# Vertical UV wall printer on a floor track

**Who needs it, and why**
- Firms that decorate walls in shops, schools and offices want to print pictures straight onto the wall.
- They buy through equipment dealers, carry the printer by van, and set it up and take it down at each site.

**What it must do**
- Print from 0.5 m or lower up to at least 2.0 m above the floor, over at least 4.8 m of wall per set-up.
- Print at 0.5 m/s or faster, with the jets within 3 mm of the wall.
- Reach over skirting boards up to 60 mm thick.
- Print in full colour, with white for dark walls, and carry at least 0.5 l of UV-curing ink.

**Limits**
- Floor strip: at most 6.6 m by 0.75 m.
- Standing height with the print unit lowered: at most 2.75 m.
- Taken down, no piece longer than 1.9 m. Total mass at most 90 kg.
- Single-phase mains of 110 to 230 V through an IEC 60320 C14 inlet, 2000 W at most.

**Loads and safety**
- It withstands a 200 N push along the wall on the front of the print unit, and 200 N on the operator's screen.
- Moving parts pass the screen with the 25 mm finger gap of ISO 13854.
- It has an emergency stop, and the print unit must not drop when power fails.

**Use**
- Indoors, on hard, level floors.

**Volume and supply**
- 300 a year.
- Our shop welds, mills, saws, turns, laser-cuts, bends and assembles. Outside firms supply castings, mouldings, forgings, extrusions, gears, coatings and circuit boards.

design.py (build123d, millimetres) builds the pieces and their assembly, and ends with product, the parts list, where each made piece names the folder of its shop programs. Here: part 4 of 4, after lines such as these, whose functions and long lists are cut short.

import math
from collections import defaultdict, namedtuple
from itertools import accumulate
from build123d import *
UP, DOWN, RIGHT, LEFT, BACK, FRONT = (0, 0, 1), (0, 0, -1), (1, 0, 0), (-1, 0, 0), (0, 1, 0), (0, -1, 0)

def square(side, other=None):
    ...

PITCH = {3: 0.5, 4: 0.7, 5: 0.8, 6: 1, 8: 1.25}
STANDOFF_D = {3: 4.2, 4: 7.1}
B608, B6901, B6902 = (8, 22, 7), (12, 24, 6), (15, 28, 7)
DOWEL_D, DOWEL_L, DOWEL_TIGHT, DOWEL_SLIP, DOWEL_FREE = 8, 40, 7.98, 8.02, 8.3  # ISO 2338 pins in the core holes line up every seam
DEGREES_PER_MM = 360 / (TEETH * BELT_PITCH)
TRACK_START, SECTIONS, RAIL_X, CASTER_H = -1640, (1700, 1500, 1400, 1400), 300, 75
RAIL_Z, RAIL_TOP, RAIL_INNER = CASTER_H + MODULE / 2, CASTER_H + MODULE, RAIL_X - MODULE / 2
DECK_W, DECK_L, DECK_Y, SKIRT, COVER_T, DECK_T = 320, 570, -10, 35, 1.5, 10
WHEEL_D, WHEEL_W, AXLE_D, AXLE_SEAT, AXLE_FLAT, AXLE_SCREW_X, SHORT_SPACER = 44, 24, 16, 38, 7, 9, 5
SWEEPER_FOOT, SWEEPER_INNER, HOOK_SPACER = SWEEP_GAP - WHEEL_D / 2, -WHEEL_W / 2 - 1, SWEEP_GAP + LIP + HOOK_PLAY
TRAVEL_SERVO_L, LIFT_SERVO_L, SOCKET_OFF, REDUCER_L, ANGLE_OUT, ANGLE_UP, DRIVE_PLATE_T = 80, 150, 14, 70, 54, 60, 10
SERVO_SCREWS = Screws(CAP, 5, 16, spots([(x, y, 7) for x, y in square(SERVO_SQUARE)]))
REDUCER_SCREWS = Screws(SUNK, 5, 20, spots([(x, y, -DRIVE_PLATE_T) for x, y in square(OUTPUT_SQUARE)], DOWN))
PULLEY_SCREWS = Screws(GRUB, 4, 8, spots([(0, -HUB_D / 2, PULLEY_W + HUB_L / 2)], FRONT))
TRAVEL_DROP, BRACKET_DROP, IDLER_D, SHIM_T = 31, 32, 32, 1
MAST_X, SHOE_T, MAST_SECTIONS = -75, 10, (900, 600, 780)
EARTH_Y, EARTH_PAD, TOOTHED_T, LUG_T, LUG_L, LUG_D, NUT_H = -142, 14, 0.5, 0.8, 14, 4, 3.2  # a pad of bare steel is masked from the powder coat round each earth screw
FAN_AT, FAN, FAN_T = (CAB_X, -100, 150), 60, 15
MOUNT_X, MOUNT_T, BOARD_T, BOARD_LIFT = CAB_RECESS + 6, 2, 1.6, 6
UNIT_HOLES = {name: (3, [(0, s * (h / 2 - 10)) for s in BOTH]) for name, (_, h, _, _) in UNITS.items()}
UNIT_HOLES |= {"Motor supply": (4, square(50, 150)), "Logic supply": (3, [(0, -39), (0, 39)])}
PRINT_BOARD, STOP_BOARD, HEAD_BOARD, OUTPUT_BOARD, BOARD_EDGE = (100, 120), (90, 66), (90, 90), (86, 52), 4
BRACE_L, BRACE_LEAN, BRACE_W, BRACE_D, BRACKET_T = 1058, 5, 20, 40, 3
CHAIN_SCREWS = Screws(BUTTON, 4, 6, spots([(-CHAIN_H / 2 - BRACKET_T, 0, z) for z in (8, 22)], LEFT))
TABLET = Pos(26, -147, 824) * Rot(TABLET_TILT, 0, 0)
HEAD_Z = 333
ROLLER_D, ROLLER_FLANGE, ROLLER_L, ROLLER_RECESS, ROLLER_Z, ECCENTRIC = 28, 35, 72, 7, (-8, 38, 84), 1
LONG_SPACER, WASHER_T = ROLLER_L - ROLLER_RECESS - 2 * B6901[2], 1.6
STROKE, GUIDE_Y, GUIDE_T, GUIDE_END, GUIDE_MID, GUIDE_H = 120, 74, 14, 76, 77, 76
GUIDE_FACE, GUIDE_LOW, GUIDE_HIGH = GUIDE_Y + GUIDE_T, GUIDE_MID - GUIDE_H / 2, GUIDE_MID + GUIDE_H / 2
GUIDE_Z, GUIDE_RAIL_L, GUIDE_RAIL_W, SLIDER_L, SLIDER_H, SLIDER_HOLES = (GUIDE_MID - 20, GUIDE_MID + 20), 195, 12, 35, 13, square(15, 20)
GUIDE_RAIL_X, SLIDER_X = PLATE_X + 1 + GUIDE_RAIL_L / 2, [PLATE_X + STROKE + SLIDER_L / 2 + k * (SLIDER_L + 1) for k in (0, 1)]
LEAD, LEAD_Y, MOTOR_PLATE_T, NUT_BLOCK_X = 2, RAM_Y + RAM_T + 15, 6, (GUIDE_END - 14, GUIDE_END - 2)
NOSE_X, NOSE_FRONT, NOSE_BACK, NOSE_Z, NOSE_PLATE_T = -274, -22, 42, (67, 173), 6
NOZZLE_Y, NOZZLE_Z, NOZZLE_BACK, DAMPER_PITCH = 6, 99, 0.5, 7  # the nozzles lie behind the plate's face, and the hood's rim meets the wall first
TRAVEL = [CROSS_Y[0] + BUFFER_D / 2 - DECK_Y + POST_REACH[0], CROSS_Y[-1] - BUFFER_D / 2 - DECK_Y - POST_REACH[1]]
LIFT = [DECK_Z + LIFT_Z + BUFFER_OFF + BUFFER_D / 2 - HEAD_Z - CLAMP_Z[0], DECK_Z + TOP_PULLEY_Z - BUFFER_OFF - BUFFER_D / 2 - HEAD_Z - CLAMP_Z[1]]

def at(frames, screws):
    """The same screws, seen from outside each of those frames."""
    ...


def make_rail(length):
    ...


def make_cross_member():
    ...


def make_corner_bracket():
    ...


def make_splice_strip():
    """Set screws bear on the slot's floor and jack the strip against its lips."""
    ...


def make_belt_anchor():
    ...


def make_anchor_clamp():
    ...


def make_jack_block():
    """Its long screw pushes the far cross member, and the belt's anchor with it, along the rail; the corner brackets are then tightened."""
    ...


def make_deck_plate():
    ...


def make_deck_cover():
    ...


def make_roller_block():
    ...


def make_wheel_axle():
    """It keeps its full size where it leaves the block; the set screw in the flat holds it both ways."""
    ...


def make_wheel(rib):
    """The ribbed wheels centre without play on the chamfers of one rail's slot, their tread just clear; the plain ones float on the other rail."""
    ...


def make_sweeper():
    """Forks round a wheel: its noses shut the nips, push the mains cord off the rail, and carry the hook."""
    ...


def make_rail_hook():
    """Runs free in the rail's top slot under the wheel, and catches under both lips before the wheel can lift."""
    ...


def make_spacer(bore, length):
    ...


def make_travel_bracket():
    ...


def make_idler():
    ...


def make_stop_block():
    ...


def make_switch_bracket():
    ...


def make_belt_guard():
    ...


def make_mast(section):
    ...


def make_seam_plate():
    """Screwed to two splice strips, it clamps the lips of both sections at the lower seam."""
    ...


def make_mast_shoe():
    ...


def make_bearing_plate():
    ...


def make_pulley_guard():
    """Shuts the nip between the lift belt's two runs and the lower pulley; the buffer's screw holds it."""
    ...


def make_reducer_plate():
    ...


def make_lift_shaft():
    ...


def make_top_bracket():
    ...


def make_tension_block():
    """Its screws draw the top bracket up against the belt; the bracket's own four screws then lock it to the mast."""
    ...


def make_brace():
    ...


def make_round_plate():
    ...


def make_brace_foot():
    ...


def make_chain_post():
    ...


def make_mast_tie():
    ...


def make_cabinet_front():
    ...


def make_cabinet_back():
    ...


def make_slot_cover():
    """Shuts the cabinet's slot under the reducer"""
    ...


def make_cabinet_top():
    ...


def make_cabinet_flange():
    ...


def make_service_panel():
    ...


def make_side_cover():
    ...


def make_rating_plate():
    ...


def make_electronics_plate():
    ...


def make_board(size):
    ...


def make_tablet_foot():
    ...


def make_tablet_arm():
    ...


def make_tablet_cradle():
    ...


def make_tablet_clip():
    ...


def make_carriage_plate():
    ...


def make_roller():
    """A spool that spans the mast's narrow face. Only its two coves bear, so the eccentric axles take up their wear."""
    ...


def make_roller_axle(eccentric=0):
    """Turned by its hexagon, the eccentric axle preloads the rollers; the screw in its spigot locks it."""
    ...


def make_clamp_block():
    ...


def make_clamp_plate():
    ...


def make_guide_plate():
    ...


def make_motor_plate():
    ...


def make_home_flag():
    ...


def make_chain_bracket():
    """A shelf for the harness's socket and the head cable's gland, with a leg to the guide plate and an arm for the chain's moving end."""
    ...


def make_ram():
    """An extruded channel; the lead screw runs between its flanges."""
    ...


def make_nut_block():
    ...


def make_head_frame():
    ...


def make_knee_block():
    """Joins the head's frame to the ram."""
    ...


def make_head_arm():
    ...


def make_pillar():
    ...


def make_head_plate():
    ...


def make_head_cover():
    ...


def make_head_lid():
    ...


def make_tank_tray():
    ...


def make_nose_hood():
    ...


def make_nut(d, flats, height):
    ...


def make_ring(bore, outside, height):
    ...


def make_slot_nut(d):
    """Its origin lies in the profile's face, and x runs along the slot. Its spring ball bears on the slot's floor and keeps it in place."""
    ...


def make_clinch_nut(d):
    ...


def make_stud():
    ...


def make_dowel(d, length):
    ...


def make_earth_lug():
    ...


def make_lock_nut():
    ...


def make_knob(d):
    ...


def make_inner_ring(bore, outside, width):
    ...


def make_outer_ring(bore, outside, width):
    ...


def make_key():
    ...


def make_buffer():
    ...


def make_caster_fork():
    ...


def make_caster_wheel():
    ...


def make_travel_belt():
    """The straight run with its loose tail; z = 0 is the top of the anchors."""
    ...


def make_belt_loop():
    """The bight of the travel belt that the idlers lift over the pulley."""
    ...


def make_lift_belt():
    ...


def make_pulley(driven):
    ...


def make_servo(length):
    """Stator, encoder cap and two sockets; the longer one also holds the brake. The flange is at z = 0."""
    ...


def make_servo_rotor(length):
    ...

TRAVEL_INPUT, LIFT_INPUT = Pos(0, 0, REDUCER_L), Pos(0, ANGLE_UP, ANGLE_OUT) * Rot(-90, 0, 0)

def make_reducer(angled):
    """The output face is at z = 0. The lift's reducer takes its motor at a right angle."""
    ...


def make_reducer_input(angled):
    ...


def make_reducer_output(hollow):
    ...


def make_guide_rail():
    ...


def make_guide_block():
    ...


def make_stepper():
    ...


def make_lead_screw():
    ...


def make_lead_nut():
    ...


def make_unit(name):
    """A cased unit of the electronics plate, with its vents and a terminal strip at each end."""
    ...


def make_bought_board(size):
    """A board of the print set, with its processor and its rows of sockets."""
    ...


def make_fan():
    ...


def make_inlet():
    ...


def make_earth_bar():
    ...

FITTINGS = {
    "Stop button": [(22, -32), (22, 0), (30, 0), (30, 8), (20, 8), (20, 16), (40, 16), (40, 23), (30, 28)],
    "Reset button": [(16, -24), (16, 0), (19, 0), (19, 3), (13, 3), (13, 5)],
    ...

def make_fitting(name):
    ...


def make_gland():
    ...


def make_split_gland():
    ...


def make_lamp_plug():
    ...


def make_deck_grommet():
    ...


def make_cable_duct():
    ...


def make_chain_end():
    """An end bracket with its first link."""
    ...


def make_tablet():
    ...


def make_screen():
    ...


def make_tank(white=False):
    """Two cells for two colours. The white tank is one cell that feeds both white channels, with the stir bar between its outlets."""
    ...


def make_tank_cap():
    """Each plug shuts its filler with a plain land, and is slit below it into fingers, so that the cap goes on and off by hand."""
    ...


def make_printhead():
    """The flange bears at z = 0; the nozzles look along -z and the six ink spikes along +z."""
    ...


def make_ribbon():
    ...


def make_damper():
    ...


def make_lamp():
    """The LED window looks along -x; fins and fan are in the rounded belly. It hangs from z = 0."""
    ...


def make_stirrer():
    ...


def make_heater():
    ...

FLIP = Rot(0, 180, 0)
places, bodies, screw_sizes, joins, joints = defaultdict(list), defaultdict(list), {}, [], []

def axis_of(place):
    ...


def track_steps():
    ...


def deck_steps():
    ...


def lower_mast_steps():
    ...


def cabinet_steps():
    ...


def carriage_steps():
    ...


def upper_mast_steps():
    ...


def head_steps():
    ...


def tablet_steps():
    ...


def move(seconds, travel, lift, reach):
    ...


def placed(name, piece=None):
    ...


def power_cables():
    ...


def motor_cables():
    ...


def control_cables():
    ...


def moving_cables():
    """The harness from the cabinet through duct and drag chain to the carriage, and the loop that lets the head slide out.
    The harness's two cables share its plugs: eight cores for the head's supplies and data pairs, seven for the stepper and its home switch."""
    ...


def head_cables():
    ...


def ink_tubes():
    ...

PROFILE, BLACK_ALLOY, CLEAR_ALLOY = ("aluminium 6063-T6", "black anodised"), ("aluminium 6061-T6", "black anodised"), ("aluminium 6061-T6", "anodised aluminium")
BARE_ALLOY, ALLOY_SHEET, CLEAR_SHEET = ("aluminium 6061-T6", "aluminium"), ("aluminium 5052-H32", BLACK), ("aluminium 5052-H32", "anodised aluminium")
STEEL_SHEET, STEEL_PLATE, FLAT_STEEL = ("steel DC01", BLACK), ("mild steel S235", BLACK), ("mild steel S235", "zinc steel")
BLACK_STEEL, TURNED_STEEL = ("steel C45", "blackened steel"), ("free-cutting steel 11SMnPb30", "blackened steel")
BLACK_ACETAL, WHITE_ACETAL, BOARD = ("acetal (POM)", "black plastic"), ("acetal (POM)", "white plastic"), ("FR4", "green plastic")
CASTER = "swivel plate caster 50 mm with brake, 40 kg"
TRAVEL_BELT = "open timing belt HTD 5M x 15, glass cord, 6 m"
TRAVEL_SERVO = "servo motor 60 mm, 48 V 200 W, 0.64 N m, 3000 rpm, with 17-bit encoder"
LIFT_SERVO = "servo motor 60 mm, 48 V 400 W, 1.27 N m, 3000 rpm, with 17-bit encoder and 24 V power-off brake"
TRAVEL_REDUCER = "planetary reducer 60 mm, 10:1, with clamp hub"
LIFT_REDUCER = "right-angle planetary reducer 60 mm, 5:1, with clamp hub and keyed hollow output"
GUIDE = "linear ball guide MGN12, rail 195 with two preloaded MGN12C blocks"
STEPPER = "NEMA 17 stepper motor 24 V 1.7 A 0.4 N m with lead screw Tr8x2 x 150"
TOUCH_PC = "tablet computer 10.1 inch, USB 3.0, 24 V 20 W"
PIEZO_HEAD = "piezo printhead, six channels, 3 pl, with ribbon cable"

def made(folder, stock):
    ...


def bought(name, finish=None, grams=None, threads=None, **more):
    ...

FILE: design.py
def threads(male, d, start, end, where=(Pos(),), pitch=None):
    return [{"male": male, "d": d, "pitch": pitch or PITCH[d], "from": tuple((p * Pos(0, 0, start)).position), "to": tuple((p * Pos(0, 0, end)).position)} for p in where]


def unit_threads(name):
    d, holes = UNIT_HOLES[name]
    return threads(False, d, 0, 6, [Pos(*hole) for hole in holes])


def fitting_threads(name):
    d, tail = FITTINGS[name][0]
    return threads(True, d, 0, tail, pitch=1)


PIECES = {
    "Rail 1700": made("rail_1700", PROFILE),
    "Rail 1500": made("rail_1500", PROFILE),
    "Rail 1400": made("rail_1400", PROFILE),
    "Cross member": made("cross_member", PROFILE),
    "Corner bracket": made("corner_bracket", PROFILE),
    "Splice strip": made("splice_strip", FLAT_STEEL),
    "Belt anchor": made("belt_anchor", BLACK_ALLOY),
    "Anchor clamp": made("anchor_clamp", BLACK_ALLOY),
    "Deck plate": made("deck_plate", BLACK_ALLOY),
    "Deck cover": made("deck_cover", ALLOY_SHEET),
    "Roller block": made("roller_block", CLEAR_ALLOY),
    "Wheel axle": made("wheel_axle", BLACK_STEEL),
    "Guide wheel": made("guide_wheel", BLACK_ACETAL),
    "Plain wheel": made("plain_wheel", BLACK_ACETAL),
    "Short spacer": made("short_spacer", BARE_ALLOY),
    "Long spacer": made("long_spacer", BARE_ALLOY),
    "Travel bracket": made("travel_bracket", BLACK_ALLOY),
    "Idler": made("idler", CLEAR_ALLOY),
    "Stop block": made("stop_block", BLACK_ALLOY),
    "Belt guard": made("belt_guard", ALLOY_SHEET),
    "Lower mast": made("lower_mast", PROFILE),
    "Middle mast": made("middle_mast", PROFILE),
    "Upper mast": made("upper_mast", PROFILE),
    "Mast shoe": made("mast_shoe", BLACK_ALLOY),
    "Bearing plate": made("bearing_plate", BLACK_ALLOY),
    "Reducer plate": made("reducer_plate", BLACK_ALLOY),
    "Top bracket": made("top_bracket", BLACK_ALLOY),
    "Tension block": made("tension_block", BLACK_ALLOY),
    "Lift shaft": made("lift_shaft", BLACK_STEEL),
    "Brace": made("brace", PROFILE),
    "Round plate": made("round_plate", STEEL_SHEET),
    "Brace foot": made("brace_foot", STEEL_SHEET),
    "Mast tie": made("mast_tie", STEEL_SHEET),
    "Cabinet front": made("cabinet_front", STEEL_SHEET),
    "Cabinet back": made("cabinet_back", STEEL_SHEET),
    "Cabinet top": made("cabinet_top", STEEL_SHEET),
    "Cabinet flange": made("cabinet_flange", STEEL_SHEET),
    "Service panel": made("service_panel", STEEL_SHEET),
    "Side cover": made("side_cover", STEEL_SHEET),
    "Slot cover": made("slot_cover", STEEL_SHEET),
    "Home flag": made("home_flag", STEEL_SHEET),
    "Chain bracket": made("chain_bracket", STEEL_SHEET),
    "Tablet arm": made("tablet_arm", STEEL_PLATE),
    "Rating plate": made("rating_plate", CLEAR_SHEET),
    "Electronics plate": made("electronics_plate", CLEAR_SHEET),
    "Tablet cradle": made("tablet_cradle", CLEAR_SHEET),
    "Stop board": made("stop_board", BOARD),
    "Output board": made("output_board", BOARD),
    "Tablet foot": made("tablet_foot", CLEAR_ALLOY),
    "Tablet clip": made("tablet_clip", CLEAR_ALLOY),
    "Carriage plate": made("carriage_plate", CLEAR_ALLOY),
    "Roller": made("roller", WHITE_ACETAL),
    "Roller axle": made("roller_axle", TURNED_STEEL),
    "Eccentric axle": made("eccentric_axle", TURNED_STEEL),
    "Clamp block": made("clamp_block", BLACK_ALLOY),
    "Clamp plate": made("clamp_plate", BLACK_ALLOY),
    "Guide plate": made("guide_plate", BLACK_ALLOY),
    "Motor plate": made("motor_plate", BLACK_ALLOY),
    "Ram": made("ram", PROFILE),
    "Nut block": made("nut_block", BLACK_ALLOY),
    "Head frame": made("head_frame", BLACK_ALLOY),
    "Knee block": made("knee_block", BLACK_ALLOY),
    "Head arm": made("head_arm", BLACK_ALLOY),
    "Head plate": made("head_plate", BLACK_ALLOY),
    "Pillar": made("pillar", BARE_ALLOY),
    "Head cover": made("head_cover", ALLOY_SHEET),
    "Head lid": made("head_lid", ALLOY_SHEET),
    "Tank tray": made("tank_tray", ALLOY_SHEET),
    "Nose hood": made("nose_hood", ALLOY_SHEET),
    "Jack block": made("jack_block", BLACK_ALLOY),
    "Sweeper": made("sweeper", BLACK_ALLOY),
    "Rail hook": made("rail_hook", FLAT_STEEL),
    "Switch bracket": made("switch_bracket", STEEL_SHEET),
    "Seam plate": made("seam_plate", BLACK_ALLOY),
    "Chain post": made("chain_post", STEEL_SHEET),
    "Pulley guard": made("pulley_guard", STEEL_SHEET),
    "Slot nut M8": bought("T-slot nut with spring ball, slot 8, M8", "zinc steel", 13, threads(False, 8, -1, -8.5)),
    "Slot nut M6": bought("T-slot nut with spring ball, slot 8, M6", "zinc steel", 10, threads(False, 6, -1, -8.5)),
    "Slot nut M5": bought("T-slot nut with spring ball, slot 6, M5", "zinc steel", 3, threads(False, 5, -0.6, -5)),
    "Axle nut": bought("ISO7040 M8"),
    "Dowel": bought("ISO2338 8x40"),
    "Datum pin": bought("ISO2338 3x8"),
    "Hook spacer": bought("steel spacer sleeve 4.3 x 7 x 5", "zinc steel", 1),
    "Washer M8": bought("ISO7089 M8"),
    "Spring washer": bought("DIN 7980 lock washer 3", "zinc steel", 0.1),
    "Gland nut": bought("gland lock nut M12x1.5", "zinc steel", 2, threads(False, 12, 0, 3, pitch=1.5)),
    "Split gland nut": bought("gland lock nut M16x1.5", "zinc steel", 3, threads(False, 16, 0, 3, pitch=1.5)),
    "Nut M4": bought("ISO4032 M4"),
    "Panel nut M8": bought("panel nut M8x1", "zinc steel", 2, threads(False, 8, 0, 3, pitch=1)),
    "Panel nut M12": bought("panel nut M12x1", "zinc steel", 2, threads(False, 12, 0, 3, pitch=1)),
    "Panel nut M16": bought("panel nut M16x1", "zinc steel", 3, threads(False, 16, 0, 3, pitch=1)),
    "Panel nut M20": bought("panel nut M20x1", "zinc steel", 4, threads(False, 20, 0, 3, pitch=1)),
    "Panel nut M22": bought("panel nut M22x1", "zinc steel", 6, threads(False, 22, 0, 3, pitch=1)),
    "Clinch nut M3": bought("CLINCH M3"),
    "Clinch nut M4": bought("CLINCH M4"),
    "Clinch nut M5": bought("CLINCH M5"),
    "Plate standoff": bought("STANDOFF M4x6"),
    "Board standoff": bought("STANDOFF M3x8"),
    "Cradle stud": bought("STUD M4x12"),
    "Board spacer": bought("nylon spacer 3.2 x 6 x 6", "white plastic"),
    "Shim": bought("DIN 988 shim ring 8 x 14 x 1", "zinc steel", 0.8),
    "Key": bought("DIN 6885 A parallel key 5 x 5 x 18", "steel", 3.3),
    "Small knob": bought("knurled thumb screw M5x8, head 20", "zinc steel", 16, threads(True, 5, 0, -8)),
    "Large knob": bought("knurled thumb screw M5x8, head 28", "zinc steel", 27, threads(True, 5, 0, -8)),
    "608 inner ring": bought("BEARING 608"),
    "608 outer ring": bought("BEARING 608"),
    "6901 inner ring": bought("BEARING 6901"),
    "6901 outer ring": bought("BEARING 6901"),
    "6902 inner ring": bought("BEARING 6902"),
    "6902 outer ring": bought("BEARING 6902"),
    "Buffer": bought("rubber stop bush 25 x 15 on a steel sleeve, bore 8", "black rubber", 17),
    "Caster fork": bought(CASTER, "zinc steel", 170),
    "Caster wheel": bought(CASTER, "#8b8e94 plastic", 40),
    "Travel belt": bought(TRAVEL_BELT, "black rubber", 380, material="rubber"),
    "Belt loop": bought("timing belt HTD 5M x 15, the bight round the pulley", "black rubber", 8, material="rubber"),
    "Lift belt": bought("timing belt HTD 5M x 15, steel cord, 4430 long", "black rubber", 290, material="TPU"),
    "Drive pulley": bought("timing pulley HTD 5M, 24 teeth, bore 14 with keyway", "aluminium", 55, threads(False, 4, 0, -8, PULLEY_SCREWS.places)),
    "Top pulley": bought("timing idler pulley HTD 5M, 24 teeth, for two 608", "aluminium", 35),
    "Travel servo": bought(TRAVEL_SERVO, "black paint", 650),
    "Travel servo rotor": bought(TRAVEL_SERVO, "steel", 250),
    "Travel reducer": bought(TRAVEL_REDUCER, "dark grey paint", 650, threads(False, 5, -10, -21.5, REDUCER_SCREWS.places) + threads(False, 5, -7, -17.5, at(TRAVEL_INPUT, SERVO_SCREWS).places)),
    "Travel reducer input": bought(TRAVEL_REDUCER, "steel", 100),
    "Travel reducer output": bought(TRAVEL_REDUCER, "steel", 250),
    "Lift servo": bought(LIFT_SERVO, "black paint", 1250),
    "Lift servo rotor": bought(LIFT_SERVO, "steel", 500),
    "Lift reducer": bought(LIFT_REDUCER, "dark grey paint", 1150, threads(False, 5, -10, -21.5, REDUCER_SCREWS.places) + threads(False, 5, -7, -17.5, at(LIFT_INPUT, SERVO_SCREWS).places)),
    "Lift reducer input": bought(LIFT_REDUCER, "steel", 250),
    "Lift reducer output": bought(LIFT_REDUCER, "steel", 250),
    "Guide rail": bought(GUIDE, "steel", 127),
    "Guide block": bought(GUIDE, "steel", 34, threads(False, 3, SLIDER_H, SLIDER_H - 3.5, [Pos(x, y) for x, y in SLIDER_HOLES])),
    "Reach stepper": bought(STEPPER, "black paint", 280, threads(False, 3, 0, 4.5, [Pos(x, y) for x, y in square(31)])),
    "Lead screw": bought(STEPPER, "steel", 70, threads(True, 8, -3, -152, pitch=LEAD)),
    "Lead nut": bought("anti-backlash flange nut Tr8x2", "brass", 12, threads(False, 8, 3.5, -12, pitch=LEAD)),
    "Motor supply": bought("enclosed power supply 110-230 V to 48 V 12.5 A 600 W", "aluminium", 950, unit_threads("Motor supply")),
    "Logic supply": bought("enclosed power supply 110-230 V to 24 V 8.5 A 200 W", "aluminium", 480, unit_threads("Logic supply")),
    "Servo drive": bought("DC servo drive 48 V, 10 A, 30 A peak, with enable input, brake output and braking resistor", "black plastic", 230, unit_threads("Servo drive")),
    "Stepper driver": bought("stepper driver 24 V 2.2 A", "black plastic", 100, unit_threads("Stepper driver")),
    "Contactor": bought("contactor, two poles 230 V 25 A with mirror contact, coil 24 V 3 W", "light grey plastic", 180, unit_threads("Contactor")),

    "Print board": bought("print and motion controller, USB 3.0, three axes, 24 V 10 W", "green plastic", 110),
    "Head board": bought("piezo head driver module, 24 V to 42 V, 20 W", "green plastic", 70),
    "Fan": bought("fan 60 x 15, 24 V 2 W", "black plastic", 35, threads(False, 4, 0, FAN_T, [Pos(x, y) for x, y in square(50)])),
    "Mains inlet": bought("IEC C14 inlet 250 V 10 A with switch, fuse and filter", "black plastic", 90),
    "Earth bar": bought("earth terminal bar 12 x 10 x 120", "brass", 110, threads(False, 4, 0, 10, [Pos(0, y) for y in (-48, -16, 16, 48)])),
    "Stop button": bought("emergency stop button 22 mm, latching, normally closed, 24 V 6 A", "red plastic", 45, fitting_threads("Stop button")),
    "Reset button": bought("push button 16 mm, normally open, 24 V 2 A", "steel", 15, fitting_threads("Reset button")),
    "Harness plug": bought("circular plug and socket GX20, 15 poles, 5 A", "chrome", 45, fitting_threads("Harness plug")),
    "Home switch": bought("inductive switch M8x1, 2 mm on all metals, 24 V", "steel", 8, fitting_threads("Home switch")),
    "Limit switch": bought("inductive switch M8x1, 2 mm on all metals, 24 V, normally closed", "steel", 12, fitting_threads("Limit switch")),
    "Lamp plug": bought("angled plug and panel socket M8, 3 poles, 4 A", "black plastic", 8, fitting_threads("Lamp plug")),
    "Probe": bought("ultrasonic distance sensor M12x1, 20 to 150 mm, 24 V, output 0 to 10 V", "#c9b23a plastic", 15, fitting_threads("Probe")),
    "Pointer": bought("red laser pointer module M8x1, 5 V 1 mW", "brass", 10, fitting_threads("Pointer")),
    "Gland": bought("cable gland M12x1.5 for 3 to 7 mm", "black plastic", 3, threads(True, 12, 0, -8, pitch=1.5)),
    "Split gland": bought("split cable gland M16x1.5 for a ready-made lead of 4 to 7 mm", "black plastic", 6, threads(True, 16, 0, -10, pitch=1.5)),
    "Toothed washer": bought("DIN 6798 A toothed lock washer 4.3", "zinc steel", 0.1),
    "Deck grommet": bought("split rubber grommet for a 36 mm hole, gripping four cables", "black rubber", 9),
    "Earth lug": bought("DIN 46234 ring lug 4 for 1.5 mm2, tinned", "zinc steel", 0.7, material="copper"),
    "Cable duct": bought("ribbed cable duct 12 x 12, 320 long, with end brackets", "black plastic", 45),
    "Drag chain": bought("drag chain 15 x 15, R48, 47 links of 25, with fixed end bracket", "black plastic", 15, threads(False, 4, -BRACKET_T, -BRACKET_T - 4, CHAIN_SCREWS.places)),
    "Chain end": bought("moving end bracket for the drag chain 15 x 15", "black plastic", 15, threads(False, 4, -BRACKET_T, -BRACKET_T - 4, CHAIN_SCREWS.places)),
    "Tablet": bought(TOUCH_PC, "black plastic", 560),
    "Screen": bought(TOUCH_PC, "#566c9c plastic", 70),
    "Ink tank": bought("twin-cell UV ink tank 2 x 100 ml with level switches and barbs for 2 x 3 tube", "black plastic", 60, material="HDPE"),
    "White tank": bought("UV ink tank 200 ml with stir bar, level switch and two barbs for 2 x 3 tube", "black plastic", 55, material="HDPE"),
    "Tank cap": bought("vented twin plug cap for the ink tank", "#26272a plastic", 20, material="HDPE"),
    "Printhead": bought(PIEZO_HEAD, "#26272a plastic", 80),
    "Ribbon": bought(PIEZO_HEAD, "white plastic", 2, flexible=True),
    "Damper": bought("self-sealing UV ink damper for 2 x 3 tube", "white plastic", 6),
    "UV lamp": bought("UV LED lamp 395 nm, 24 V 48 W, with heat sink and fan", "#26272a paint", 170, threads(False, 3, 0, -6, [Pos(0, y) for y in (-19, 15)]), material="aluminium 6063-T6"),
    "Stirrer": bought("magnetic stirrer for white ink, 24 V 1 W, self-adhesive", "steel", 18),
    "Heater": bought("self-adhesive silicone heating pad 24 V 8 W with thermostat and thermal fuse", "#b5482a plastic", 2, material="silicone"),
}

if __name__ == "__main__":
    order = track_steps() + deck_steps() + lower_mast_steps() + cabinet_steps() + carriage_steps() + upper_mast_steps() + head_steps() + tablet_steps()
    assembly = Compound(children=[
        *placed("Rail 1700", make_rail(SECTIONS[0])),  # Rail 1700
        *placed("Rail 1500", make_rail(SECTIONS[1])),  # Rail 1500
        *placed("Rail 1400", make_rail(SECTIONS[2])),  # Rail 1400
        *placed("Cross member", make_cross_member()),  # Cross member
        *placed("Corner bracket", make_corner_bracket()),  # Corner bracket
        *placed("Splice strip", make_splice_strip()),  # Splice strip
        *placed("Belt anchor", make_belt_anchor()),  # Belt anchor
        *placed("Anchor clamp", make_anchor_clamp()),  # Anchor clamp
        *placed("Deck plate", make_deck_plate()),  # Deck plate
        *placed("Deck cover", make_deck_cover()),  # Deck cover
        *placed("Roller block", make_roller_block()),  # Roller block
        *placed("Wheel axle", make_wheel_axle()),  # Wheel axle
        *placed("Guide wheel", make_wheel(rib=True)),  # Guide wheel
        *placed("Plain wheel", make_wheel(rib=False)),  # Plain wheel
        *placed("Short spacer", make_spacer(B608[0], SHORT_SPACER)),  # Short spacer
        *placed("Long spacer", make_spacer(B6901[0], LONG_SPACER)),  # Long spacer
        *placed("Travel bracket", make_travel_bracket()),  # Travel bracket
        *placed("Idler", make_idler()),  # Idler
        *placed("Stop block", make_stop_block()),  # Stop block
        *placed("Belt guard", make_belt_guard()),  # Belt guard
        *placed("Lower mast", make_mast(0)),  # Lower mast
        *placed("Middle mast", make_mast(1)),  # Middle mast
        *placed("Upper mast", make_mast(2)),  # Upper mast
        *placed("Mast shoe", make_mast_shoe()),  # Mast shoe
        *placed("Bearing plate", make_bearing_plate()),  # Bearing plate
        *placed("Reducer plate", make_reducer_plate()),  # Reducer plate
        *placed("Top bracket", make_top_bracket()),  # Top bracket
        *placed("Tension block", make_tension_block()),  # Tension block
        *placed("Lift shaft", make_lift_shaft()),  # Lift shaft
        *placed("Brace", make_brace()),  # Brace
        *placed("Round plate", make_round_plate()),  # Round plate
        *placed("Brace foot", make_brace_foot()),  # Brace foot
        *placed("Mast tie", make_mast_tie()),  # Mast tie
        *placed("Cabinet front", make_cabinet_front()),  # Cabinet front
        *placed("Cabinet back", make_cabinet_back()),  # Cabinet back
        *placed("Cabinet top", make_cabinet_top()),  # Cabinet top
        *placed("Cabinet flange", make_cabinet_flange()),  # Cabinet flange
        *placed("Service panel", make_service_panel()),  # Service panel
        *placed("Side cover", make_side_cover()),  # Side cover
        *placed("Slot cover", make_slot_cover()),  # Slot cover
        *placed("Home flag", make_home_flag()),  # Home flag
        *placed("Chain bracket", make_chain_bracket()),  # Chain bracket
        *placed("Tablet arm", make_tablet_arm()),  # Tablet arm
        *placed("Rating plate", make_rating_plate()),  # Rating plate
        *placed("Electronics plate", make_electronics_plate()),  # Electronics plate
        *placed("Tablet cradle", make_tablet_cradle()),  # Tablet cradle
        *placed("Stop board", make_board(STOP_BOARD)),  # Stop board
        *placed("Output board", make_board(OUTPUT_BOARD)),  # Output board
        *placed("Tablet foot", make_tablet_foot()),  # Tablet foot
        *placed("Tablet clip", make_tablet_clip()),  # Tablet clip
        *placed("Carriage plate", make_carriage_plate()),  # Carriage plate
        *placed("Roller", make_roller()),  # Roller
        *placed("Roller axle", make_roller_axle()),  # Roller axle
        *placed("Eccentric axle", make_roller_axle(ECCENTRIC)),  # Eccentric axle
        *placed("Clamp block", make_clamp_block()),  # Clamp block
        *placed("Clamp plate", make_clamp_plate()),  # Clamp plate
        *placed("Guide plate", make_guide_plate()),  # Guide plate
        *placed("Motor plate", make_motor_plate()),  # Motor plate
        *placed("Ram", make_ram()),  # Ram
        *placed("Nut block", make_nut_block()),  # Nut block
        *placed("Head frame", make_head_frame()),  # Head frame
        *placed("Knee block", make_knee_block()),  # Knee block
        *placed("Head arm", make_head_arm()),  # Head arm
        *placed("Head plate", make_head_plate()),  # Head plate
        *placed("Pillar", make_pillar()),  # Pillar
        *placed("Head cover", make_head_cover()),  # Head cover
        *placed("Head lid", make_head_lid()),  # Head lid
        *placed("Tank tray", make_tank_tray()),  # Tank tray
        *placed("Nose hood", make_nose_hood()),  # Nose hood
        *placed("Jack block", make_jack_block()),  # Jack block
        *placed("Sweeper", make_sweeper()),  # Sweeper
        *placed("Rail hook", make_rail_hook()),  # Rail hook
        *placed("Switch bracket", make_switch_bracket()),  # Switch bracket
        *placed("Seam plate", make_seam_plate()),  # Seam plate
        *placed("Chain post", make_chain_post()),  # Chain post
        *placed("Pulley guard", make_pulley_guard()),  # Pulley guard
        *placed("Slot nut M8", make_slot_nut(8)),  # Slot nut M8
        *placed("Slot nut M6", make_slot_nut(6)),  # Slot nut M6
        *placed("Slot nut M5", make_slot_nut(5)),  # Slot nut M5
        *placed("Axle nut", make_lock_nut()),  # Axle nut
        *placed("Dowel", make_dowel(DOWEL_D, DOWEL_L)),  # Dowel
        *placed("Datum pin", make_dowel(3, 8)),  # Datum pin
        *placed("Hook spacer", make_ring(4.3, 7, HOOK_SPACER)),  # Hook spacer
        *placed("Washer M8", make_ring(8.4, 16, WASHER_T)),  # Washer M8
        *placed("Spring washer", make_ring(3.1, 5.6, 1)),  # Spring washer
        *placed("Gland nut", make_nut(12, 15, 3)),  # Gland nut
        *placed("Split gland nut", make_nut(16, 19, 3)),  # Split gland nut
        *placed("Nut M4", make_nut(4, 7, NUT_H)),  # Nut M4
        *placed("Panel nut M8", make_nut(8, 12, 3)),  # Panel nut M8
        *placed("Panel nut M12", make_nut(12, 15, 3)),  # Panel nut M12
        *placed("Panel nut M16", make_nut(16, 19, 3)),  # Panel nut M16
        *placed("Panel nut M20", make_nut(20, 23, 3)),  # Panel nut M20
        *placed("Panel nut M22", make_nut(22, 27, 3)),  # Panel nut M22
        *placed("Clinch nut M3", make_clinch_nut(3)),  # Clinch nut M3
        *placed("Clinch nut M4", make_clinch_nut(4)),  # Clinch nut M4
        *placed("Clinch nut M5", make_clinch_nut(5)),  # Clinch nut M5
        *placed("Plate standoff", make_ring(4, STANDOFF_D[4], 6)),  # Plate standoff
        *placed("Board standoff", make_ring(3, STANDOFF_D[3], 8)),  # Board standoff
        *placed("Cradle stud", make_stud()),  # Cradle stud
        *placed("Board spacer", make_ring(3.2, 6, BOARD_LIFT)),  # Board spacer
        *placed("Shim", make_ring(8.05, 14, SHIM_T)),  # Shim
        *placed("Key", make_key()),  # Key
        *placed("Small knob", make_knob(20)),  # Small knob
        *placed("Large knob", make_knob(28)),  # Large knob
        *placed("608 inner ring", make_inner_ring(*B608)),  # 608 inner ring
        *placed("608 outer ring", make_outer_ring(*B608)),  # 608 outer ring
        *placed("6901 inner ring", make_inner_ring(*B6901)),  # 6901 inner ring
        *placed("6901 outer ring", make_outer_ring(*B6901)),  # 6901 outer ring
        *placed("6902 inner ring", make_inner_ring(*B6902)),  # 6902 inner ring
        *placed("6902 outer ring", make_outer_ring(*B6902)),  # 6902 outer ring
        *placed("Buffer", make_buffer()),  # Buffer
        *placed("Caster fork", make_caster_fork()),  # Caster fork
        *placed("Caster wheel", make_caster_wheel()),  # Caster wheel
        *placed("Travel belt", make_travel_belt()),  # Travel belt
        *placed("Belt loop", make_belt_loop()),  # Belt loop
        *placed("Lift belt", make_lift_belt()),  # Lift belt
        *placed("Drive pulley", make_pulley(driven=True)),  # Drive pulley
        *placed("Top pulley", make_pulley(driven=False)),  # Top pulley
        *placed("Travel servo", make_servo(TRAVEL_SERVO_L)),  # Travel servo
        *placed("Travel servo rotor", make_servo_rotor(TRAVEL_SERVO_L)),  # Travel servo rotor
        *placed("Travel reducer", make_reducer(angled=False)),  # Travel reducer
        *placed("Travel reducer input", make_reducer_input(angled=False)),  # Travel reducer input
        *placed("Travel reducer output", make_reducer_output(hollow=False)),  # Travel reducer output
        *placed("Lift servo", make_servo(LIFT_SERVO_L)),  # Lift servo
        *placed("Lift servo rotor", make_servo_rotor(LIFT_SERVO_L)),  # Lift servo rotor
        *placed("Lift reducer", make_reducer(angled=True)),  # Lift reducer
        *placed("Lift reducer input", make_reducer_input(angled=True)),  # Lift reducer input
        *placed("Lift reducer output", make_reducer_output(hollow=True)),  # Lift reducer output
        *placed("Guide rail", make_guide_rail()),  # Guide rail
        *placed("Guide block", make_guide_block()),  # Guide block
        *placed("Reach stepper", make_stepper()),  # Reach stepper
        *placed("Lead screw", make_lead_screw()),  # Lead screw
        *placed("Lead nut", make_lead_nut()),  # Lead nut
        *placed("Motor supply", make_unit("Motor supply")),  # Motor supply
        *placed("Logic supply", make_unit("Logic supply")),  # Logic supply
        *placed("Servo drive", make_unit("Servo drive")),  # Servo drive
        *placed("Stepper driver", make_unit("Stepper driver")),  # Stepper driver
        *placed("Contactor", make_unit("Contactor")),  # Contactor
        *placed("Print board", make_bought_board(PRINT_BOARD)),  # Print board
        *placed("Head board", make_bought_board(HEAD_BOARD)),  # Head board
        *placed("Fan", make_fan()),  # Fan
        *placed("Mains inlet", make_inlet()),  # Mains inlet
        *placed("Earth bar", make_earth_bar()),  # Earth bar
        *placed("Stop button", make_fitting("Stop button")),  # Stop button
        *placed("Reset button", make_fitting("Reset button")),  # Reset button
        *placed("Harness plug", make_fitting("Harness plug")),  # Harness plug
        *placed("Home switch", make_fitting("Home switch")),  # Home switch
        *placed("Limit switch", make_fitting("Limit switch")),  # Limit switch
        *placed("Lamp plug", make_lamp_plug()),  # Lamp plug
        *placed("Probe", make_fitting("Probe")),  # Probe
        *placed("Pointer", make_fitting("Pointer")),  # Pointer
        *placed("Gland", make_gland()),  # Gland
        *placed("Split gland", make_split_gland()),  # Split gland
        *placed("Toothed washer", make_ring(4.3, 8, TOOTHED_T)),  # Toothed washer
        *placed("Deck grommet", make_deck_grommet()),  # Deck grommet
        *placed("Earth lug", make_earth_lug()),  # Earth lug
        *placed("Cable duct", make_cable_duct()),  # Cable duct
        *placed("Drag chain", make_chain_end()),  # Drag chain
        *placed("Chain end", make_chain_end()),  # Chain end
        *placed("Tablet", make_tablet()),  # Tablet
        *placed("Screen", make_screen()),  # Screen
        *placed("Ink tank", make_tank()),  # Ink tank
        *placed("White tank", make_tank(white=True)),  # White tank
        *placed("Tank cap", make_tank_cap()),  # Tank cap
        *placed("Printhead", make_printhead()),  # Printhead
        *placed("Ribbon", make_ribbon()),  # Ribbon
        *placed("Damper", make_damper()),  # Damper
        *placed("UV lamp", make_lamp()),  # UV lamp
        *placed("Stirrer", make_stirrer()),  # Stirrer
        *placed("Heater", make_heater()),  # Heater
        *placed("Countersunk screw M3x10"),  # Countersunk screw M3x10
        *placed("Countersunk screw M3x12"),  # Countersunk screw M3x12
        *placed("Countersunk screw M4x16"),  # Countersunk screw M4x16
        *placed("Countersunk screw M4x20"),  # Countersunk screw M4x20
        *placed("Countersunk screw M5x16"),  # Countersunk screw M5x16
        *placed("Countersunk screw M5x20"),  # Countersunk screw M5x20
        *placed("Countersunk screw M6x16"),  # Countersunk screw M6x16
        *placed("Countersunk screw M6x20"),  # Countersunk screw M6x20
        *placed("Countersunk screw M8x30"),  # Countersunk screw M8x30
        *placed("Set screw M4x8"),  # Set screw M4x8
        *placed("Set screw M6x10"),  # Set screw M6x10
        *placed("Set screw M6x20"),  # Set screw M6x20
        *placed("Cap screw M3x8"),  # Cap screw M3x8
        *placed("Cap screw M3x10"),  # Cap screw M3x10
        *placed("Cap screw M3x12"),  # Cap screw M3x12
        *placed("Cap screw M3x16"),  # Cap screw M3x16
        *placed("Cap screw M4x30"),  # Cap screw M4x30
        *placed("Cap screw M4x35"),  # Cap screw M4x35
        *placed("Cap screw M5x16"),  # Cap screw M5x16
        *placed("Cap screw M5x70"),  # Cap screw M5x70
        *placed("Cap screw M6x16"),  # Cap screw M6x16
        *placed("Cap screw M6x20"),  # Cap screw M6x20
        *placed("Cap screw M6x55"),  # Cap screw M6x55
        *placed("Cap screw M6x75"),  # Cap screw M6x75
        *placed("Hexagon screw M6x80"),  # Hexagon screw M6x80
        *placed("Button screw M3x5"),  # Button screw M3x5
        *placed("Button screw M3x6"),  # Button screw M3x6
        *placed("Button screw M3x8"),  # Button screw M3x8
        *placed("Button screw M3x12"),  # Button screw M3x12
        *placed("Button screw M4x6"),  # Button screw M4x6
        *placed("Button screw M4x8"),  # Button screw M4x8
        *placed("Button screw M4x10"),  # Button screw M4x10
        *placed("Button screw M4x12"),  # Button screw M4x12
        *placed("Button screw M4x16"),  # Button screw M4x16
        *placed("Button screw M5x8"),  # Button screw M5x8
        *placed("Button screw M5x10"),  # Button screw M5x10
        *placed("Button screw M5x12"),  # Button screw M5x12
        *placed("Button screw M5x20"),  # Button screw M5x20
        *placed("Button screw M6x12"),  # Button screw M6x12
        *placed("Button screw M6x20"),  # Button screw M6x20
        *placed("Button screw M8x12"),  # Button screw M8x12
        *placed("Button screw M8x16"),  # Button screw M8x16
        *placed("Button screw M8x25"),  # Button screw M8x25
        *placed("Button screw M8x30"),  # Button screw M8x30
    ])

    product = {
        "name": "Vertical UV wall printer on a floor track",
        "yearly": 300,
        "pieces": PIECES | {name: bought(f"{standard} M{d}x{length}") for name, (standard, d, length) in screw_sizes.items()},
        "bodies": dict(bodies),
        "joins": joins,
        "joints": [
            {"name": "travel", "type": "slide", "on": "track", "moves": "base", "at": (0, DECK_Y, RAIL_TOP), "axis": BACK, "range": TRAVEL},
            {"name": "lift", "type": "slide", "on": "base", "moves": "carriage", "at": (MAST_X, 0, HEAD_Z + ROLLER_Z[1]), "axis": UP, "range": LIFT},
            {"name": "reach", "type": "slide", "on": "carriage", "moves": "head", "at": (sum(SLIDER_X) / 2, GUIDE_FACE, HEAD_Z + GUIDE_MID), "axis": LEFT, "range": [0, STROKE]},
            *joints],
        "stops": [
            {"joint": "travel", "at": TRAVEL[0], "between": ["Stop block-1", "Buffer-1"]}, {"joint": "travel", "at": TRAVEL[1], "between": ["Stop block-2", "Buffer-2"]},
            {"joint": "lift", "at": LIFT[0], "between": ["Clamp block-1", "Buffer-3"]}, {"joint": "lift", "at": LIFT[1], "between": ["Clamp block-1", "Buffer-4"]},
            {"joint": "reach", "at": 0, "between": ["Ram-1", "Motor plate-1"]}, {"joint": "reach", "at": STROKE, "between": ["Guide block-1", "Carriage plate-1"]}],
        "couples": [
            {"follows": "travel pulley", "drive": "travel", "ratio": DEGREES_PER_MM, "between": ["Drive pulley-1", "Travel belt-1"], "belt": "Belt loop-1"},
            {"follows": "travel rotor", "drive": "travel pulley", "ratio": 10, "between": ["Travel reducer input-1", "Travel reducer output-1"], "unit": True},
            {"follows": "lift pulley", "drive": "lift", "ratio": -DEGREES_PER_MM, "between": ["Drive pulley-2", "Clamp block-1"], "belt": "Lift belt-1"},
            {"follows": "lift rotor", "drive": "lift pulley", "ratio": 5, "between": ["Lift reducer input-1", "Lift reducer output-1"], "unit": True},
            {"follows": "top pulley", "drive": "lift pulley", "between": ["Top pulley-1", "Drive pulley-2"], "belt": "Lift belt-1"},
            {"follows": "lead screw", "drive": "reach", "ratio": 360 / LEAD, "between": ["Lead screw-1", "Lead nut-1"]}],
        # At the pulleys' pitch radius of 19.1 and 90% efficiency: 0.64 N m x 10 and 1.27 N m x 5 each give about 300 N; the drives limit the peak to twice that.
        # Travel ramps at 1.5 m/s2, half of what would unload a wheel with the head at the top; beyond that the rail hooks hold the base down
        "drives": [
            {"joint": "travel", "by": ["Travel servo-1", "Travel servo rotor-1"], "rated": 300, "peak": 600, "speed": 300},
            {"joint": "lift", "by": ["Lift servo-1", "Lift servo rotor-1"], "rated": 295, "peak": 600, "speed": 600, "brake": True},
            {"joint": "reach", "by": ["Reach stepper-1", "Lead screw-1"], "rated": 150, "peak": 300, "speed": 30}],
        # The payload is the ink. The tanks stand above the nozzles, and the dampers' valves hold it back.
        # The head is primed and cleaned from the open nose with a hand suction cup, and capped between jobs; cup and cap are loose accessories
        "tools": [{"on": "Printhead-1", "at": (NOSE_X + NOZZLE_BACK, NOZZLE_Y, HEAD_Z + NOZZLE_Z), "payload_kg": 0.7}],
        # Rails
        #   110-230 V, 10 A   Mains inlet (switch and fuse in the live core) to the Logic supply and, through both poles of the Contactor, to the Motor supply
        #   Earth             the inlet's lead alone under the stud's first nut; from the second to the Earth bar, and on to panel, deck and supplies
        #   48 V, 12.5 A      Motor supply to each servo drive by its own pair of 1.5 mm2 cores. The motors' currents below flow in their phases, not in this rail:
        #                     the lift's peak takes 600 N x 0.6 m/s / 0.74 = 490 W or 10.2 A, travel's 245 W or 5.1 A, and travel steps only while the lift rests
        #   24 V, 8.5 A       Logic supply to the Print board, the tablet and the Stop board
        #   24 V run, 4.5 A   the Stop board's 5 A fuse and relay to the contactor's coil, the drives' enable inputs, the brake and the Stepper driver
        #   24 V to the head  two fuses on the Stop board guard the harness and its 5 A contacts: 3 A of run for the Output board, 1.5 A unswitched for the Head board
        #   5 V, 0.1 A        the Output board's regulator to the pointer; 42 V, 0.4 A: the Head board to the printhead by the ribbon
        # Loads and inputs
        #   Travel servo, 5 A, 10 A peak   Servo drive-1; motor and encoder cables through the deck
        #   Lift servo, 10 A, 20 A peak    Servo drive-2; its brake output shares the motor cable, and its enable the brake's pair; encoder cable
        #   Reach stepper, 1.7 A           Stepper driver; harness and stepper lead
        #   Home switches                  Print board; the lift's by its lead, the reach's by the harness
        #   Limit switches                 Print board, by their leads through the deck; the near one is also travel's home
        #   Stop and reset buttons         Stop board: stop drops the relay, which disables both drives, opens the contactor, cuts stepper and lamp and sets the brake.
        #                                  Reset latches it again through the contactor's mirror contact, so not if a pole has welded
        #   Fan, 0.1 A                     Stop board, unswitched
        #   UV lamp 2 A, heater, stirrer   the Output board's three switches; harness, head cable and their own leads, the lamp's by its plug under the cover
        #   Probes and level switches      the Output board divides the probes' outputs by 4.9, and codes each cell's switch by a resistor; on to the Head board,
        #                                  and by the data pairs to the Print board
        "cables": power_cables() + motor_cables() + control_cables() + moving_cables() + head_cables() + ink_tubes(),
        "order": order,
        "show": [move(2.6, 0, 1450, 75), move(0.8, 150, 1450, 70), move(1.7, 150, 500, 80), move(0.8, 300, 500, 75), move(1.7, 300, 1450, 70), move(1.8, 700, 1450, 20)],
        "spec": {"grams": 80000, "size": [640, 6000, 2500], "volts": 230, "watts": 2000, "hot": {"Heater-1": 45},
                 "loads": [{"on": "Head plate-1", "newtons": 200, "way": BACK}, {"on": "Tablet-1", "newtons": 200, "way": axis_of(TABLET * FLIP)}]},
    }
